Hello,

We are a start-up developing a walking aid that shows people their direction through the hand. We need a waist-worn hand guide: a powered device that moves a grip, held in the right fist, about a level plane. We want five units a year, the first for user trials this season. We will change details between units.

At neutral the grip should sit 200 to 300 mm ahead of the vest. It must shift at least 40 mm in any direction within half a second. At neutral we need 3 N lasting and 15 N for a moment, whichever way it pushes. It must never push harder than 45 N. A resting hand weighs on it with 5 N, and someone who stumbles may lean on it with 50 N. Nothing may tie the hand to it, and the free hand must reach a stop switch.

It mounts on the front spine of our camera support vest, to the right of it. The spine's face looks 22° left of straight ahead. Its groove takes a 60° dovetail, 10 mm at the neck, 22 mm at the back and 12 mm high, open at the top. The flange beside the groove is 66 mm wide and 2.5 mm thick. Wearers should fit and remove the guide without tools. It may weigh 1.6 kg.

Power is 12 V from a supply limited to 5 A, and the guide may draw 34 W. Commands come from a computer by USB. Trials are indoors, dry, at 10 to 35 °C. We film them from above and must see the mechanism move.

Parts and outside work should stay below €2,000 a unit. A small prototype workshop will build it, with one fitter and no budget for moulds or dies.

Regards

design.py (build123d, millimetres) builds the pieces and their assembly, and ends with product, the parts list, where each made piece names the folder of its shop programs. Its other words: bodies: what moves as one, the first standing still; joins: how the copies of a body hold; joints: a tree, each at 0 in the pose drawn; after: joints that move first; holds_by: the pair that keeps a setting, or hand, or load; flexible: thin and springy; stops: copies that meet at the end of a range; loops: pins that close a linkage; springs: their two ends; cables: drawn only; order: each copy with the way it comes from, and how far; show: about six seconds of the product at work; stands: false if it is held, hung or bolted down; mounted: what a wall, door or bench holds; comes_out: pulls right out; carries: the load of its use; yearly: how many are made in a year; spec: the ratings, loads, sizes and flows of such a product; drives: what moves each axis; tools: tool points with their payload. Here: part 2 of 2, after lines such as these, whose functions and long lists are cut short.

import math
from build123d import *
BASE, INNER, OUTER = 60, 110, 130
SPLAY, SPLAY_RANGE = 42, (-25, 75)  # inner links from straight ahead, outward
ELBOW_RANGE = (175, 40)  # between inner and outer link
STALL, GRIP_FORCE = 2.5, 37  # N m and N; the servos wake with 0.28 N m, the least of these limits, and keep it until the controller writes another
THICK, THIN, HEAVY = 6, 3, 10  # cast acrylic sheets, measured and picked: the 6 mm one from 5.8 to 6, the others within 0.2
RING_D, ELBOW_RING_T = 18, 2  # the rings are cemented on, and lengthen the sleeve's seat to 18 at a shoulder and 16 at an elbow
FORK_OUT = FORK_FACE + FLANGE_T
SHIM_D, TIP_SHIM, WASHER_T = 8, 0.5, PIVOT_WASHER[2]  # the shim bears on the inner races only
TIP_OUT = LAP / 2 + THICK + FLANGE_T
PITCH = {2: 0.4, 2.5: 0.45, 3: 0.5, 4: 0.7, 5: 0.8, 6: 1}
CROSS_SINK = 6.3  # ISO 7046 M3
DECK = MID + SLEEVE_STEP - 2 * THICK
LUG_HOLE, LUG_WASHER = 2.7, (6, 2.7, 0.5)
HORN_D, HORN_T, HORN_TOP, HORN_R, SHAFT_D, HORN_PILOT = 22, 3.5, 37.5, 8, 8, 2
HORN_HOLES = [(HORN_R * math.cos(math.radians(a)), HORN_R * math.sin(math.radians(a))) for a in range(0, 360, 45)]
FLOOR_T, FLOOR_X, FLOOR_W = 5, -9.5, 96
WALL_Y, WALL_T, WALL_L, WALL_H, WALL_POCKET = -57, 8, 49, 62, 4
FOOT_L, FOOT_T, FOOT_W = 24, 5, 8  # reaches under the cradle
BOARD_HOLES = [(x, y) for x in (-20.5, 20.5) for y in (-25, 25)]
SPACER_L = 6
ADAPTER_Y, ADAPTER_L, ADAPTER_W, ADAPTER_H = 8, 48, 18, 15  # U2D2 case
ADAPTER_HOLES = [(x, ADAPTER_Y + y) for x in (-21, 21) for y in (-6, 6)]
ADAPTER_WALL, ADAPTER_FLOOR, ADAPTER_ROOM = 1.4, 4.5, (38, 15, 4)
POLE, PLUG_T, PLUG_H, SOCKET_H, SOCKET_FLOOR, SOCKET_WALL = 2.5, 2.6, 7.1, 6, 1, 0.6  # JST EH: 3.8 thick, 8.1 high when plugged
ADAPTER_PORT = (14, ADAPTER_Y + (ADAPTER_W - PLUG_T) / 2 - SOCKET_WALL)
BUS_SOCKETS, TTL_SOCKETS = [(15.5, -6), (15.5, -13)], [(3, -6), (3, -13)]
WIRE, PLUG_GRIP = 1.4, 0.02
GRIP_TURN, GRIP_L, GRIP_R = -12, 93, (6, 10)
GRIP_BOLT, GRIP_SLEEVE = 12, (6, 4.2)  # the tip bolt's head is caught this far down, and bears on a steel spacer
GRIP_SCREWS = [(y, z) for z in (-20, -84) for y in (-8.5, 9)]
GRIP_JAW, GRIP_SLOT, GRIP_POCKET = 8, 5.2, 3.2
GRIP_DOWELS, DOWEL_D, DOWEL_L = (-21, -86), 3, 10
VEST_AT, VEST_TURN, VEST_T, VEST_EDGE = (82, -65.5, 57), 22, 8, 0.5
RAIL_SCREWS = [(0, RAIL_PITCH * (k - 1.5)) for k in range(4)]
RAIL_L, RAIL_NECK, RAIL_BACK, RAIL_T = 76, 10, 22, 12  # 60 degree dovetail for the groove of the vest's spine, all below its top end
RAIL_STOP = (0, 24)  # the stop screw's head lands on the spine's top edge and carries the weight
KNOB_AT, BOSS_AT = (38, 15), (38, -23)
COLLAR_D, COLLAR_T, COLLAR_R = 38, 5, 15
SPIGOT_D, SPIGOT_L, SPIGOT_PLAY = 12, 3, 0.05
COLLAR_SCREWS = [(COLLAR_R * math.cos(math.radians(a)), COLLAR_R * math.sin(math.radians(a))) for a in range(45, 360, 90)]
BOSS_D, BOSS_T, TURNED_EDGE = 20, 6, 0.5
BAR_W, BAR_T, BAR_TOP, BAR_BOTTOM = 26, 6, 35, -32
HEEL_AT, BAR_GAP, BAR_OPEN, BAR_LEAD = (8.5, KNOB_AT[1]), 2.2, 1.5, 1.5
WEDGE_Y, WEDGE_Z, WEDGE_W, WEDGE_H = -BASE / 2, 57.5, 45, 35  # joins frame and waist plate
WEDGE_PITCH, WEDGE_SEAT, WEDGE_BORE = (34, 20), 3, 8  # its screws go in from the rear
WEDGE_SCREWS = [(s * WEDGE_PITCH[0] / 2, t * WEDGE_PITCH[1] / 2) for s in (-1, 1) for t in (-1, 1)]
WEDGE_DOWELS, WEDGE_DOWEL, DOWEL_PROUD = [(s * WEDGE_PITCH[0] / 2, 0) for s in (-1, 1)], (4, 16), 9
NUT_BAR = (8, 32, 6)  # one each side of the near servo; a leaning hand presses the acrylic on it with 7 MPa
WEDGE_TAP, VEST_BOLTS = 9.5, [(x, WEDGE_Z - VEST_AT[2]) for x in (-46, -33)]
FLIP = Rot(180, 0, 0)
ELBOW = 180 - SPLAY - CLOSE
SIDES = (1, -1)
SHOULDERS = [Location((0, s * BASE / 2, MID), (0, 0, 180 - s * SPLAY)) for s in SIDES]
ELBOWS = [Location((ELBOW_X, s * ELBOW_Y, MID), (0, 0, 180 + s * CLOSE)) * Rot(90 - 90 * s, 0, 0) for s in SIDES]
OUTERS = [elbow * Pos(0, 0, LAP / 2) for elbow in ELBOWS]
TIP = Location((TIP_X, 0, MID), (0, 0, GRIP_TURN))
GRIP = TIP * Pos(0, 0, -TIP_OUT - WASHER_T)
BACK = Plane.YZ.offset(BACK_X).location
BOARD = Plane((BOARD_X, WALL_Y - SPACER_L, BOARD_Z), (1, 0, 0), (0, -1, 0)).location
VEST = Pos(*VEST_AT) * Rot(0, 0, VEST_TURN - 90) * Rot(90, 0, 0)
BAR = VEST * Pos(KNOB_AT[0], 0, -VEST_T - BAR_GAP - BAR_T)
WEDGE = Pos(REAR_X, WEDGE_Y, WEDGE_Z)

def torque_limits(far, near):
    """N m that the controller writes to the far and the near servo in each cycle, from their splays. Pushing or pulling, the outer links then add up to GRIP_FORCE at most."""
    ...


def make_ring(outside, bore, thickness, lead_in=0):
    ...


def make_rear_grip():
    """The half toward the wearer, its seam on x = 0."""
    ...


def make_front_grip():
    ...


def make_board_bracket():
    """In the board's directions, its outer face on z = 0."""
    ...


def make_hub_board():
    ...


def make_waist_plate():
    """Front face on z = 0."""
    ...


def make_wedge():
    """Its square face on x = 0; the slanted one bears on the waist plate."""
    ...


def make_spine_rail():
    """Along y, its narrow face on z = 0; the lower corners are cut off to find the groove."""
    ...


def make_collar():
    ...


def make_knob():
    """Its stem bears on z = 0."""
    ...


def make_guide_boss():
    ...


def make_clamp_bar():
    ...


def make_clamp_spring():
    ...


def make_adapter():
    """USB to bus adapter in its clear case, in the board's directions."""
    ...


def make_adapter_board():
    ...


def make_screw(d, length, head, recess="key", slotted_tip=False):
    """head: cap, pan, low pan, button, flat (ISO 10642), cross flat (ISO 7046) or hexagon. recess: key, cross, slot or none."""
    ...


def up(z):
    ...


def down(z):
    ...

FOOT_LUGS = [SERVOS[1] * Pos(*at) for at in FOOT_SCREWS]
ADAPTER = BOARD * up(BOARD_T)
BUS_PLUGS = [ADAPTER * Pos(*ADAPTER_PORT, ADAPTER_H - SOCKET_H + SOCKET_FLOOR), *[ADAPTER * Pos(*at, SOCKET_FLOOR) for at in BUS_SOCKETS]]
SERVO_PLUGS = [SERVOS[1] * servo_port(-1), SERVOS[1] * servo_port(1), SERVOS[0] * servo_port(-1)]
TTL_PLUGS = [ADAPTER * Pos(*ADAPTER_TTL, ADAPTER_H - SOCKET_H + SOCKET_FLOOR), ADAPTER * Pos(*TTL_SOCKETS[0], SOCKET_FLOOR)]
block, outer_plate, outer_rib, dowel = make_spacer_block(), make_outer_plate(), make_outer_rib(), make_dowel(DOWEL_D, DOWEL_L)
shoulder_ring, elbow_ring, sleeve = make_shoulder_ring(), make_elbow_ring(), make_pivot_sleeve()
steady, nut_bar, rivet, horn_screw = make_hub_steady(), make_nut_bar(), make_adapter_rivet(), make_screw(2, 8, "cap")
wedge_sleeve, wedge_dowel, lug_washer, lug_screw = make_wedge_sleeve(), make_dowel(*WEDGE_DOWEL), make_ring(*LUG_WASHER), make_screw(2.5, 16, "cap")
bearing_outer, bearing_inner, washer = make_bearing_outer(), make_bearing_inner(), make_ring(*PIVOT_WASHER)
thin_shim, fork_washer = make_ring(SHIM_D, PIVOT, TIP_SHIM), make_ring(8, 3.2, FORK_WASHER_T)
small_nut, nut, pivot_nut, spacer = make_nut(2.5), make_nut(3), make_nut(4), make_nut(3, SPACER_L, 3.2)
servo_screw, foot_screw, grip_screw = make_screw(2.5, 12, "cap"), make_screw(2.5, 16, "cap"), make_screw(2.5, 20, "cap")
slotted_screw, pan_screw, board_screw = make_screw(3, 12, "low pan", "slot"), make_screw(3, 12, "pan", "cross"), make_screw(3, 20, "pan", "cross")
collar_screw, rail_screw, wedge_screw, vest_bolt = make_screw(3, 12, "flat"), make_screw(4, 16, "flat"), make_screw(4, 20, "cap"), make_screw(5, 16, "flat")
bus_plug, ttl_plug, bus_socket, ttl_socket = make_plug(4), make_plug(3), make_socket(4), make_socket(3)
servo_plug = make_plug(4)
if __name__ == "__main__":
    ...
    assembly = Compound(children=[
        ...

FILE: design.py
        *[Pos(0, s * BASE / 2, DECK + z) * shoulder_ring for s in SIDES for z in (-THICK, THICK)],  # Shoulder ring
        *[link * up(z) * elbow_ring for link in OUTERS for z in (-THICK - ELBOW_RING_T, THICK)],  # Elbow ring
        *[pivot * sleeve for pivot in SHOULDERS + ELBOWS],  # Pivot sleeve
        TIP * up(-TIP_SHIM / 2) * thin_shim,  # Thin shim-1
        SHOULDERS[0] * down(FORK_OUT) * make_screw(4, 50, "hexagon", "none", slotted_tip=True),  # Shoulder bolt-1
        SHOULDERS[1] * down(FORK_OUT) * make_screw(4, 55, "hexagon", "none", slotted_tip=True),  # Long pivot bolt-1
        ELBOWS[1] * up(FORK_OUT) * make_screw(4, 50, "hexagon", "none"),  # Pivot bolt-1
        ELBOWS[0] * up(FORK_OUT) * make_screw(4, 45, "hexagon", "slot"),  # Slotted pivot bolt-1
        GRIP * down(GRIP_BOLT) * make_screw(4, 40, "hexagon", "none"),  # Tip bolt-1
        GRIP * up(-GRIP_BOLT) * make_ring(*GRIP_SLEEVE, GRIP_BOLT),  # Grip spacer-1
        *[elbow * down(FORK_OUT) * washer for elbow in ELBOWS],  # Pivot washer
        TIP * down(TIP_OUT) * washer,  # Pivot washer-3
        *[link * up(FORK_OUT) * pivot_nut for link in SHOULDERS],  # Pivot nut
        *[elbow * down(FORK_OUT + WASHER_T) * pivot_nut for elbow in ELBOWS],  # Pivot nut
        TIP * up(TIP_OUT) * pivot_nut,  # Pivot nut-5
        GRIP * make_rear_grip(),  # Rear grip-1
        GRIP * make_front_grip(),  # Front grip-1
        *[GRIP * Pos(-DOWEL_L / 2, 0, z) * Rot(0, 90, 0) * dowel for z in GRIP_DOWELS],  # Grip dowel
        *[GRIP * Pos(-GRIP_JAW, y, z) * Rot(0, -90, 0) * grip_screw for y, z in GRIP_SCREWS],  # Grip screw
        *[GRIP * Pos(GRIP_JAW, y, z) * Rot(0, 90, 30) * small_nut for y, z in GRIP_SCREWS],  # Grip nut
        BOARD * up(-SPACER_L) * make_board_bracket(),  # Board bracket-1
        *[lug * down(FLOOR_T + FOOT_T + LUG_WASHER[2]) * foot_screw for lug in FOOT_LUGS],  # Foot screw
        *[BOARD * Pos(*at) * down(SPACER_L + WALL_T - WALL_POCKET) * board_screw for at in BOARD_HOLES],  # Board screw
        *[BOARD * Pos(*at, -SPACER_L) * spacer for at in BOARD_HOLES],  # Board spacer
        *[ADAPTER * Pos(*at) * nut for at in BOARD_HOLES],  # Board nut
        BOARD * make_hub_board(),  # Hub board-1
        ADAPTER * make_adapter(),  # USB adapter-1
        ADAPTER * Pos(0, ADAPTER_Y, ADAPTER_FLOOR) * make_adapter_board(),  # Adapter board-1
        ADAPTER * Pos(*ADAPTER_PORT, ADAPTER_H - SOCKET_H) * bus_socket,  # Adapter socket-1
        *[BOARD * Pos(*at) * rivet for at in ADAPTER_HOLES],  # Adapter rivet
        *[ADAPTER * Pos(*at) * bus_socket for at in BUS_SOCKETS],  # Bus socket
        *[ADAPTER * Pos(*at) * ttl_socket for at in TTL_SOCKETS],  # TTL socket
        *[place * bus_plug for place in BUS_PLUGS],  # Bus plug
        *[place * ttl_plug for place in TTL_PLUGS],  # TTL plug
        *[place * servo_plug for place in SERVO_PLUGS],  # Servo plug
        WEDGE * make_wedge(),  # Wedge-1
        *[BACK * Pos(WEDGE_Y + y, WEDGE_Z + z, HEAVY - DOWEL_PROUD) * wedge_dowel for y, z in WEDGE_DOWELS],  # Wedge dowel
        *[BACK * Pos(WEDGE_Y + y, WEDGE_Z + z) * wedge_sleeve for y, z in WEDGE_SCREWS],  # Wedge sleeve
        *[BACK * Pos(WEDGE_Y + y, WEDGE_Z + z, HEAVY + WEDGE_SEAT) * wedge_screw for y, z in WEDGE_SCREWS],  # Wedge screw
        *[BACK * Pos(WEDGE_Y + s * WEDGE_PITCH[0] / 2, WEDGE_Z, -NUT_BAR[2]) * nut_bar for s in SIDES],  # Nut bar
        VEST * make_waist_plate(),  # Waist plate-1
        *[VEST * Pos(*at) * down(VEST_T) * vest_bolt for at in VEST_BOLTS],  # Plate screw
        VEST * up(-VEST_T) * make_spine_rail(),  # Spine rail-1
        *[VEST * Pos(*at) * rail_screw for at in RAIL_SCREWS],  # Rail screw
        VEST * Pos(*RAIL_STOP) * down(VEST_T + RAIL_T) * make_screw(5, 10, "cap"),  # Rail stop-1
        VEST * Pos(*KNOB_AT) * make_collar(),  # Collar-1
        *[VEST * Pos(*KNOB_AT) * Pos(*at) * down(VEST_T) * collar_screw for at in COLLAR_SCREWS],  # Collar screw
        BAR * make_clamp_bar(),  # Clamp bar-1
        BAR * Pos(0, KNOB_AT[1]) * FLIP * make_screw(6, 30, "button"),  # Clamp stud-1
        BAR * Pos(*HEEL_AT, BAR_T) * make_screw(4, 6, "button"),  # Clamp heel-1
        BAR * Pos(0, KNOB_AT[1], BAR_T) * make_clamp_spring(),  # Clamp spring-1
        VEST * Pos(*BOSS_AT) * make_guide_boss(),  # Guide boss-1
        VEST * Pos(*BOSS_AT, BOSS_T) * make_screw(5, 20, "cap"),  # Guide screw-1
        VEST * Pos(*KNOB_AT, COLLAR_T) * make_knob(),  # Knob-1
    ])


def copies(name, *numbers):
    return [f"{name}-{n}" for n in numbers]


def first(name, count):
    return copies(name, *range(1, count + 1))


def share(name, each, side):
    """The far (0) or near (1) side's copies."""
    return copies(name, *range(side * each + 1, side * each + each + 1))


def bearing(*numbers):
    return copies("Bearing outer ring", *numbers) + copies("Bearing inner ring", *numbers)


def point(place):
    return [round(v, 3) for v in place.position]


def way(place, x=0, y=0, z=1):
    return [round(v, 6) for v in (place * Pos(x, y, z)).position - place.position]


def put(names, direction, travel=30):
    return {"put": [names] if isinstance(names, str) else names, "from": direction, "travel": travel}


def made(name, material, finish):
    return {name: {"folder": name.lower().replace(" ", "_"), "material": material, "finish": finish}}


def thread(male, d, start, end):
    return {"male": male, "d": d, "pitch": PITCH[d], "from": start, "to": end}


def screw(name, d, length, head=0):
    return {"bought": name, "material": "steel", "finish": "zinc steel", "threads": [thread(True, d, [0, 0, -head], [0, 0, -length])]}


def lead(start, end, poles, route):
    """The wires of one lead, each from a pole to the same pole. route: points, each with the direction from the first wire to the last."""
    wires = []
    for k in range(poles):
        pole = k - (poles - 1) / 2
        mouths = [plug * Pos(pole * POLE, 0, PLUG_H) for plug in (start, end)]
        spots = [mouths[0].position, *[Vector(at) + Vector(across).normalized() * pole * (WIRE + 0.1) for at, across in route], mouths[1].position]
        ways = [Vector(way(start)), *[((b - a).normalized() + (c - b).normalized()).normalized() for a, b, c in zip(spots, spots[1:], spots[2:])], -Vector(way(end))]
        wires.append({"d": WIRE, "finish": "black plastic", "through": [["frame", [round(v, 2) for v in at], [round(v, 3) for v in along]] for at, along in zip(spots, ways)]})
    return wires


def inner_link(side):
    each = {"Servo horn": 1, "Drive hub": 1, "Hub bearing inner ring": 1, "Horn ring": 1, "Horn screw": len(HORN_HOLES), "Hub bolt": 3, "Hub nut": 3, "Link plate": 2, "Lower stiffener": 1, "Spacer block": 1, "Upper stiffener": 1, "Fork washer": 2, "Fork screw": 2, "Fork nut": 2, "Disc nut": 3, "Bearing outer ring": 4}
    return [c for name, count in each.items() for c in share(name, count, side)] + first(DISC_SCREW[side], 3)


def outer_link(side):
    each = {"Outer plate": 1, "Outer rib": 1, "Rib screw": 2, "Rib nut": 2, "Elbow ring": 2}
    pivot = [ELBOW_BOLT[side], f"Pivot sleeve-{3 + side}", f"Pivot washer-{1 + side}", f"Pivot nut-{3 + side}", *share("Bearing inner ring", 2, 1 + 2 * side)]
    return [c for name, count in each.items() for c in share(name, count, side)] + pivot + share("Bearing outer ring", 2, 4 + side)


def cemented(side):
    """One side's bonded pairs: acrylic cement between sheets, epoxy round sleeves and bolt heads. It cures before the bearings go in."""
    n = side + 1
    return [
        (f"Lower stiffener-{n}", f"Link plate-{2 * n - 1}"), (f"Upper stiffener-{n}", f"Link plate-{2 * n}"), (f"Spacer block-{n}", f"Lower stiffener-{n}"),
        (f"Outer rib-{n}", f"Outer plate-{n}"), (f"Elbow ring-{2 * n - 1}", f"Outer rib-{n}"), (f"Elbow ring-{2 * n}", f"Outer plate-{n}"), (f"Pivot sleeve-{n + 2}", f"Outer plate-{n}"),
        *[(piece, "Top plate-1") for piece in (*share("Shoulder ring", 2, side), f"Pivot sleeve-{n}")],
        *[(bolt, f"Drive hub-{n}") for bolt in share("Hub bolt", 3, side)]]


def hub_on_horn(side):
    """Hub, bearing and steady are pressed together aside. The horn's pilot lines them up before the steady is bolted to the lugs."""
    n, name = side + 1, NAMES[side]
    hub = [{"put": [f"Drive hub-{n}"]}, put(share("Hub bolt", 3, side), DOWN), put([f"Hub bearing outer ring-{n}", f"Hub bearing inner ring-{n}"], DOWN), put(f"Hub steady-{n}", DOWN)]
    return [
        {"group": f"{name} hub", "steps": hub}, put(f"@{name} hub", UP), put(f"Horn ring-{n}", UP), put(share("Horn screw", len(HORN_HOLES), side), UP),
        put(share("Servo nut", 2, 5 + side), DOWN, 10), put(share("Servo washer", 2, 5 + side), UP), put(share("Lug screw", 2, side), UP)]


def lower_fork(side):
    """The lower plate is lowered onto the hub by the shoulder bolt, and hangs on its head meanwhile."""
    n, name = side + 1, NAMES[side]
    plate = [{"put": [f"Link plate-{2 * n - 1}"]}, put(f"Lower stiffener-{n}", UP), put(f"Spacer block-{n}", UP), put(bearing(4 * side + 1), DOWN), put(bearing(4 * side + 3), DOWN), put(SHOULDER_BOLT[side], DOWN, 70)]
    return [{"group": f"{name} lower plate", "steps": plate}, put(f"@{name} lower plate", UP), put(share("Hub nut", 3, side), UP)]


def outer_group(side):
    """The outer link with its rings, sleeve and tip bearings. The near one lies the other way up."""
    n, face, back = side + 1, (UP, DOWN)[side], (DOWN, UP)[side]
    return {"group": f"{NAMES[side]} outer link", "steps": [
        {"put": [f"Outer plate-{n}"]}, put(f"Outer rib-{n}", back), put(share("Rib screw", 2, side), face), put(share("Rib nut", 2, side), back),
        put(f"Elbow ring-{2 * n - 1}", back), put(f"Elbow ring-{2 * n}", face), put(f"Pivot sleeve-{n + 2}", face, 40), put(bearing(2 * n + 7), face), put(bearing(2 * n + 8), back)]}


def upper_fork(side):
    n, name = side + 1, NAMES[side]
    plate = [{"put": [f"Link plate-{2 * n}"]}, put(f"Upper stiffener-{n}", DOWN), put(first(DISC_SCREW[side], 3), UP), put(share("Disc nut", 3, side), DOWN), put(bearing(4 * side + 2), UP), put(bearing(4 * side + 4), UP)]
    return [
        {"group": f"{name} upper plate", "steps": plate}, put(f"@{name} upper plate", UP, 40),
        put(share("Fork washer", 2, side), DOWN), put(share("Fork screw", 2, side), DOWN, 50), put(share("Fork nut", 2, side), UP), put(f"Pivot nut-{n}", UP),
        put(ELBOW_BOLT[side], (UP, DOWN)[side], 60), put(f"Pivot washer-{n}", (DOWN, UP)[side]), put(f"Pivot nut-{n + 2}", (DOWN, UP)[side])]


UP, DOWN, REAR, FRONT, FAR, NEAR = [0, 0, 1], [0, 0, -1], [1, 0, 0], [-1, 0, 0], [0, 1, 0], [0, -1, 0]
OUT, IN = way(VEST), way(VEST, z=-1)
NAMES, DISC_SCREW = ("far", "near"), ("Slotted disc screw", "Disc screw")
SHOULDER_BOLT, ELBOW_BOLT = ("Shoulder bolt-1", "Long pivot bolt-1"), ("Slotted pivot bolt-1", "Pivot bolt-1")
SERVO = "bus servo Dynamixel MX-28R, 12 V 1.4 A, 193:1 spur gearbox, 12-bit absolute encoder and driver"
BEARING, HUB_BEARING = "flanged ball bearing F604ZZ 4x12x4", "thin-section ball bearing 6705ZZ 25x32x4"
USB = "USB to RS-485 and TTL bus adapter U2D2, 5 V"
BRIGHT = ("Top screw", "Gusset screw", "Ear screw", "Rail screw", "Guide screw", "Servo screw", "Steady screw", "Fork screw")
FINISH = {**dict.fromkeys(BRIGHT, "stainless steel"), "Servo nut": "blackened steel"}
PATCH = " with polyamide locking patch"  # anaerobic threadlocker crazes acrylic
LOCKED = ("Pivot bolt", "Hub bolt", "Fork screw", "Wedge screw", "Rail stop", "Disc screw", "Servo screw", "Foot screw", "Lug screw", "Horn screw", "Ear screw", "Grip screw", "Plate screw", "Rail screw", "Guide screw", "Clamp stud", "Clamp heel")
LEAN = 50  # newtons of a hand that leans on the grip for a moment
WHITE = {"material": "PA6", "finish": "white plastic"}

product = {
    "name": "Waist-worn five-bar hand guide",
    "yearly": 5,
    "pieces": {
        **{name: piece for acrylic in ("Back plate", "Top plate", "Gusset", "Link plate", "Lower stiffener", "Upper stiffener", "Spacer block", "Outer plate", "Outer rib", "Shoulder ring", "Elbow ring") for name, piece in made(acrylic, "acrylic", "clear").items()},
        **made("Drive hub", "PETG", "#2a2f9e plastic"),
        **made("Horn ring", "stainless steel 304", "stainless steel"),
        **made("Pivot sleeve", "aluminium 6061-T6", "aluminium"),
        **made("Wedge sleeve", "aluminium 6061-T6", "aluminium"),
        **made("Hub steady", "acetal (POM)", "black plastic"),
        **made("Cradle", "PETG", "black plastic"),
        **made("Board bracket", "PETG", "black plastic"),
        **made("Rear grip", "PETG", "black plastic"),
        **made("Front grip", "PETG", "black plastic"),
        **made("Hub board", "FR4", "#16335c plastic"),
        **made("Waist plate", "aluminium 6061-T6", "black anodised"),
        **made("Wedge", "aluminium 6061-T6", "black anodised"),
        **made("Spine rail", "aluminium 6061-T6", "black anodised"),
        **made("Knob", "aluminium 6061-T6", "black anodised"),
        **made("Guide boss", "aluminium 6061-T6", "black anodised"),
        **made("Collar", "stainless steel 303", "stainless steel"),
        **made("Clamp bar", "mild steel S235", "blackened steel"),
        **made("Nut bar", "mild steel S235", "blackened steel"),
        **made("Clamp spring", "stainless steel 304", "stainless steel"),
        "Servo": {"bought": SERVO, "material": "PA6-GF30", "finish": "black plastic", "grams": 67},
        "Servo horn": {"bought": SERVO, "material": "aluminium", "finish": "aluminium", "grams": 5, "threads": [thread(False, 2, [x, y, 0], [x, y, -HORN_T]) for x, y in HORN_HOLES]},
        "Bearing outer ring": {"bought": BEARING, "material": "bearing steel 100Cr6", "finish": "steel", "grams": 1.9},
        "Bearing inner ring": {"bought": BEARING, "material": "bearing steel 100Cr6", "finish": "steel", "grams": 0.5},
        "Hub bearing outer ring": {"bought": HUB_BEARING, "material": "bearing steel 100Cr6", "finish": "steel", "grams": 4.3},
        "Hub bearing inner ring": {"bought": HUB_BEARING, "material": "bearing steel 100Cr6", "finish": "steel", "grams": 2.7},
        "USB adapter": {"bought": USB, "material": "PC", "finish": "clear", "grams": 5.5},
        "Adapter rivet": {"bought": "nylon snap-in push rivet clip 2.1 x 5", "material": "PA6", "finish": "black plastic", "flexible": True},
        "Adapter board": {"bought": USB, "material": "FR4", "finish": "black plastic", "grams": 3},
        "Adapter socket": {"bought": USB, **WHITE, "grams": 0.5},
        "Bus socket": {"bought": "JST EH 4-pole socket B4B-EH-A, 3 A", **WHITE, "grams": 0.3},
        "TTL socket": {"bought": "JST EH 3-pole socket B3B-EH-A, 3 A", **WHITE, "grams": 0.25},
        "Bus plug": {"bought": "JST EH 4-pole plug EHR-4, 3 A, crimped to its lead", **WHITE, "grams": 0.3},
        "Servo plug": {"bought": "Molex 5264 4-pole plug 50-37-5043, 3 A, crimped to its lead", **WHITE, "grams": 0.3},
        "TTL plug": {"bought": "JST EH 3-pole plug EHR-3, 3 A, crimped to its lead", **WHITE, "grams": 0.25},
        "Board spacer": {"bought": "nylon hexagon spacer 3.2 x 5.5 x 6", **WHITE},
        "Board nut": {"bought": "ISO4032 M3", **WHITE},
        "Thin shim": {"bought": "shim ring DIN 988 4x8x0.5", "material": "steel", "finish": "steel"},
        "Grip spacer": {"bought": "round spacer 4.2 x 6 x 12", "material": "steel", "finish": "zinc steel"},
        "Fork washer": {"bought": "spacer washer 3.2 x 8 x 3", "material": "aluminium", "finish": "aluminium"},
        # Countersunk heads in acrylic are only nipped up, to 0.1 N m, and so have no locking patch; the ribs are cemented as well.
        "Wing screw": screw("countersunk cross-recess screw ISO 7046 M3x16", 3, 16, (CROSS_SINK - 3) / 2),
        "Rib screw": screw("countersunk cross-recess screw ISO 7046 M3x16", 3, 16, (CROSS_SINK - 3) / 2),
        "Slotted disc screw": screw("slotted pan head screw ISO 1580 M3x12" + PATCH, 3, 12),
        "Slotted pivot bolt": screw("slotted hexagon bolt DIN 933 Sz M4x45 8.8" + PATCH, 4, 45),
        "Tip bolt": screw("hexagon bolt ISO 4014 M4x40 10.9" + PATCH, 4, 40, 26),  # its plain shank takes the grip's bending
        "Shoulder bolt": screw("hexagon bolt DIN 933 M4x50 8.8 with a slot in its tip", 4, 50),
        "Long pivot bolt": screw("hexagon bolt DIN 933 M4x55 8.8 with a slot in its tip", 4, 55),
        **{name: {"bought": size + PATCH * (name in LOCKED), **({"finish": FINISH[name]} if name in FINISH else {})} for size, names in {
            "ISO4762 M2x8": ("Horn screw",), "ISO4762 M2.5x12": ("Servo screw",), "ISO4762 M2.5x16": ("Foot screw", "Lug screw"), "ISO4762 M2.5x20": ("Grip screw",),
            "ISO4762 M3x20": ("Top screw", "Gusset screw", "Ear screw", "Steady screw"), "ISO4762 M3x45": ("Fork screw",), "ISO4762 M4x20": ("Wedge screw",),
            "ISO4762 M5x10": ("Rail stop",), "ISO4762 M5x20": ("Guide screw",),
            "ISO7045 M3x12": ("Disc screw",), "ISO7045 M3x20": ("Board screw",), "ISO7380 M4x6": ("Clamp heel",), "ISO7380 M6x30": ("Clamp stud",),
            "ISO10642 M3x12": ("Collar screw",), "ISO10642 M4x16": ("Rail screw",), "ISO10642 M5x16": ("Plate screw",),
            "ISO4017 M3x14": ("Hub bolt",), "ISO4017 M4x50 10.9": ("Pivot bolt",),
            "ISO4032 M2.5": ("Servo nut", "Grip nut"), "ISO4032 M3": ("Ear nut", "Hub nut", "Disc nut", "Rib nut", "Fork nut"), "ISO4032 M4": ("Pivot nut",),
            "ISO7089 M2.5": ("Servo washer",), "ISO7089 M4": ("Pivot washer",), "ISO2338 3x10": ("Grip dowel",), "ISO2338 4x16": ("Wedge dowel",)}.items() for name in names},
    },
    "bodies": {
        "frame": ["Back plate-1"],
        "far inner link": inner_link(0), "near inner link": inner_link(1),
        "far outer link": outer_link(0), "near outer link": outer_link(1),
        "grip": ["Rear grip-1", "Front grip-1", *first("Grip dowel", 2), *first("Grip screw", 4), *first("Grip nut", 4), "Tip bolt-1", "Pivot nut-5", "Grip spacer-1", "Pivot washer-3", "Thin shim-1", *share("Bearing inner ring", 4, 2)],
        "clamp bar": ["Clamp bar-1", "Clamp stud-1", "Clamp heel-1"],
        "knob": ["Knob-1"],
    },

    "joins": [
        *[[f"Bearing outer ring-{k + 1}", f"Link plate-{k // 4 * 2 + k % 2 + 1}", "press"] for k in range(8)],
        *[[f"Bearing outer ring-{k + 9}", f"Outer plate-{k // 2 + 1}", "press"] for k in range(4)],
        *[[f"Hub bearing {ring} ring-{n}", f"{seat}-{n}", "press"] for ring, seat in (("outer", "Hub steady"), ("inner", "Drive hub")) for n in (1, 2)],
        *[[dowel, "Wedge-1", "press"] for dowel in first("Wedge dowel", 2)],
        *[[*pair, "glue"] for side in (0, 1) for pair in cemented(side)],
        *[[rivet, held, "snap"] for rivet in first("Adapter rivet", 4) for held in ("Hub board-1", "USB adapter-1")],
        *[[socket, "Hub board-1", "solder"] for socket in first("Bus socket", 2) + first("TTL socket", 2)],
        # The plugs hold by their contacts and locking ribs, and pull out by hand
        *[[plug, socket, "press"] for plug, socket in zip(first("Bus plug", 3) + first("Servo plug", 3) + first("TTL plug", 2), ("Adapter socket-1", "Bus socket-1", "Bus socket-2", "Servo-2", "Servo-2", "Servo-1", "USB adapter-1", "TTL socket-1"))],
    ],
    "joints": [
        *[{"name": f"{name} shoulder", "type": "hinge", "on": "frame", "moves": f"{name} inner link", "at": point(link), "axis": [0, 0, -s], "range": [end - SPLAY for end in SPLAY_RANGE], "after": {f"{other} shoulder": 0}} for name, other, link, s in zip(NAMES, NAMES[::-1], SHOULDERS, SIDES)],
        *[{"name": f"{name} elbow", "type": "hinge", "on": f"{name} inner link", "moves": f"{name} outer link", "at": point(elbow), "axis": [0, 0, s], "range": [round(ELBOW - end) for end in ELBOW_RANGE]} for name, elbow, s in zip(NAMES, ELBOWS, SIDES)],
        {"name": "grip swivel", "type": "hinge", "on": "far outer link", "moves": "grip", "at": point(TIP), "axis": UP},
        {"name": "lock bar", "type": "slide", "on": "frame", "moves": "clamp bar", "at": point(VEST * Pos(*KNOB_AT)), "axis": IN, "range": [0, BAR_OPEN], "after": {"lock knob": 360 * BAR_OPEN / PITCH[6]}},
        {"name": "lock knob", "type": "screw", "on": "clamp bar", "moves": "knob", "at": point(VEST * Pos(*KNOB_AT)), "axis": OUT, "pitch": PITCH[6], "range": [0, 10 * 360], "comes_out": True, "holds_by": ["Knob-1", "Collar-1"]},
    ],
    "stops": [
        {"joint": "lock knob", "at": 0, "between": ["Knob-1", "Collar-1"]},
        {"joint": "lock bar", "at": 0, "between": ["Clamp heel-1", "Waist plate-1"]},
        {"joint": "lock bar", "at": BAR_OPEN, "between": ["Knob-1", "Collar-1"]}],
    "springs": [{"copy": "Clamp spring-1", "from": ["frame", point(VEST * Pos(*KNOB_AT, -SPIGOT_L))], "to": ["clamp bar", point(BAR * Pos(0, KNOB_AT[1], BAR_T))]}],
    "loops": [{"between": ["grip", "near outer link"], "at": point(TIP), "axis": UP}],
    "drives": [{"joint": f"{name} shoulder", "by": [f"Servo-{n}", f"Servo horn-{n}"], "rated": 0.5, "peak": STALL, "speed": 330, "brake": False} for n, name in enumerate(NAMES, 1)],
    "tools": [{"on": "Rear grip-1", "at": point(GRIP * up(-GRIP_L / 2)), "payload_kg": 0.5}],
    "carries": [{"on": ["Rear grip-1"], "newtons": LEAN}],
    # Motor rail: 12 V, 5 A from a current-limited supply or a battery outside the robot, at the hub board's barrel socket J1; through the 2.5 A fuse F1,
    # the stop rocker SW1, which cuts both drives, and the transistor Q1, which blocks a reversed supply, to the bus sockets, whose contacts bear 3 A.
    # Both servos draw 0.7 A at their rated torque, and 2.8 A for the seconds of a stall, which F1 bears. It is sure to open at 3.4 A, and on the supply's 5 A within 5 s.
    # Nothing ties the hand to the grip. SW1 stands proud of the adapter at the board's lower front corner, clear of the leads
    # Logic rail: 5 V, 0.1 A from the host's USB port, to the adapter only.
    # Each servo holds its own motor, driver and encoder, and is set to shut down at 60 C and to stop if the bus falls silent; there are no brakes or fans.
    # Poles: ground, 12 V, data +, data -.
    # Leads: adapter to J2 (RS-485) and to J3 (TTL, passed on to the spare socket J5); J4 to the near servo; near servo to far servo.
    "cables": [
        *lead(BUS_PLUGS[0], BUS_PLUGS[1], 4, [(at, REAR) for at in ((21, -100, 45), (21, -114, 40), (21, -120, 29), (21, -113, 15), (21, -100, 10), (21, -85, 20))]),
        *lead(TTL_PLUGS[0], TTL_PLUGS[1], 3, [(at, REAR) for at in ((13.5, -97, 41), (13.5, -112, 38), (13.5, -117, 22), (13, -111, 6), (11, -98, 5), (9, -85, 20))]),
        *lead(BUS_PLUGS[2], SERVO_PLUGS[0], 4, [((27, -85, 15), (1, 1, 0)), ((42, -95, 19), FAR), ((58, -96, 34), FAR), ((73, -92.5, 51), FAR), ((76, -85.5, 76), FAR), ((66, -78, 88), FAR), ((47, -73, 92), FAR), ((33, -69, 86), (1, 2, 0)), ((23, -61, 71), (2, 1, 0))]),
        *lead(SERVO_PLUGS[1], SERVO_PLUGS[2], 4, [((14, -6, 62), (-1, -1, 0)), ((0, -4.5, 50), NEAR), ((-5, -2.5, 36), NEAR), ((-3.5, -1, 20), NEAR), ((4.5, 1, 13), NEAR), ((12, 1, 22), NEAR), ((12.5, 0, 38), NEAR), ((14, 2, 52), (1, -1, 0)), ((19, 7, 64), REAR)]),
    ],
    "order": [
        {"put": ["Back plate-1"]}, {"group": "wedge", "steps": [{"put": ["Wedge-1"]}, put(first("Wedge dowel", 2), FRONT)]}, put("@wedge", REAR),
        put(first("Wedge sleeve", 4), FRONT), put(first("Nut bar", 2), FRONT), put(first("Wedge screw", 4), REAR),
        put(first("Gusset", 2), FRONT), put(first("Gusset screw", 4), REAR),
        {"group": "board", "steps": [{"put": ["Hub board-1"]}, put(first("Bus socket", 2) + first("TTL socket", 2), NEAR), put(["USB adapter-1", "Adapter board-1", "Adapter socket-1"], NEAR), put(first("Adapter rivet", 4), FAR)]},
        {"group": "bracket", "steps": [{"put": ["Board bracket-1"]}, put(first("Board screw", 4), FAR), put(first("Board spacer", 4), NEAR), put("@board", NEAR), put(first("Board nut", 4), NEAR)]},
        {"group": "drives", "steps": [
            {"put": ["Cradle-1"]}, put(first("Ear nut", 4), FRONT, 10), put(["Servo-1", "Servo horn-1"], UP), put(["Servo-2", "Servo horn-2"], UP),
            put(first("Servo nut", 10), UP, 10), put(first("Servo washer", 8), DOWN), put(first("Servo screw", 8), DOWN), *hub_on_horn(0), *hub_on_horn(1),
            put("Servo plug-1", NEAR, 8), put("Servo plug-2", FAR, 8), put("Servo plug-3", NEAR, 8), put("@bracket", NEAR), put(copies("Servo washer", 9, 10), DOWN), put(first("Foot screw", 2), DOWN)]},
        put("@drives", FRONT, 60), put(first("Ear screw", 4), REAR), put(first("Steady screw", 4), REAR),
        *lower_fork(0), *lower_fork(1),
        {"group": "top plate", "steps": [{"put": ["Top plate-1"]}, put(copies("Shoulder ring", 1, 3), DOWN), put(copies("Shoulder ring", 2, 4), UP), put(first("Pivot sleeve", 2), UP, 40)]},
        put("@top plate", UP, 60), put(first("Top screw", 4) + first("Wing screw", 4), UP),
        outer_group(0), outer_group(1),
        {"group": "bolt", "steps": [{"put": ["Tip bolt-1"]}, put("Grip spacer-1", UP, 45)]},
        {"group": "grip and outer links", "steps": [
            {"put": ["Rear grip-1"]}, put(["@bolt", *first("Grip dowel", 2)], way(GRIP, -1, 0, 0)), put("Front grip-1", way(GRIP, -1, 0, 0)),
            put(first("Grip nut", 4), way(GRIP, 1, 0, 0)), put(first("Grip screw", 4), way(GRIP, -1, 0, 0)), put("Pivot washer-3", UP, 35),
            put("@near outer link", UP, 40), put("Thin shim-1", UP), put("@far outer link", UP), put("Pivot nut-5", UP)]},
        put("@grip and outer links", UP, 120),
        *upper_fork(0), *upper_fork(1),  # steady and ear screws are tightened now, once the pivots have lined up the drives
        {"group": "slide lock", "steps": [{"put": ["Clamp bar-1"]}, put("Clamp stud-1", IN, 35), put("Clamp heel-1", OUT), put("Clamp spring-1", OUT)]},
        {"group": "waist plate", "steps": [
            {"put": ["Waist plate-1"]}, put("Spine rail-1", IN), put(first("Rail screw", 4), OUT), put("Rail stop-1", IN), put("Collar-1", OUT), put(first("Collar screw", 4), IN),
            put("Guide boss-1", OUT), put("Guide screw-1", OUT), put("@slide lock", IN), put("Knob-1", OUT)]},
        put("@waist plate", IN, 40), put(first("Plate screw", 2), IN),
        put(first("Bus plug", 3) + first("TTL plug", 2), NEAR, 15),
    ],
    "show": [{"move": {"far shoulder": far, "near shoulder": near}, "seconds": seconds} for far, near, seconds in ((-32, -32, 1.2), (10, 10, 1.2), (22, -42, 1.2), (-42, 22, 1.8), (0, 0, 1))],
    "stands": False,
    "mounted": ["Spine rail-1"],  # it slides down into the vest's spine as far as its stop screw, and the knob locks it there
    "spec": {
        "grams": 1200,  # an estimate: 700 for the robot and 500 for the waist plate with its fittings
        "volts": 12, "watts": 34,
        # A resting hand, a hand that leans on the grip, a hand that holds it against the servos, and their torque in neutral
        "loads": [
            *[{"on": "Rear grip-1", "newtons": force, "way": along} for force, along in ((5, DOWN), (LEAN, DOWN), (GRIP_FORCE, FAR), (GRIP_FORCE, FRONT))],
            *[{"joint": f"{name} shoulder", "newton_metres": limit} for name, limit in zip(NAMES, torque_limits(SPLAY, SPLAY))]],
    },
}
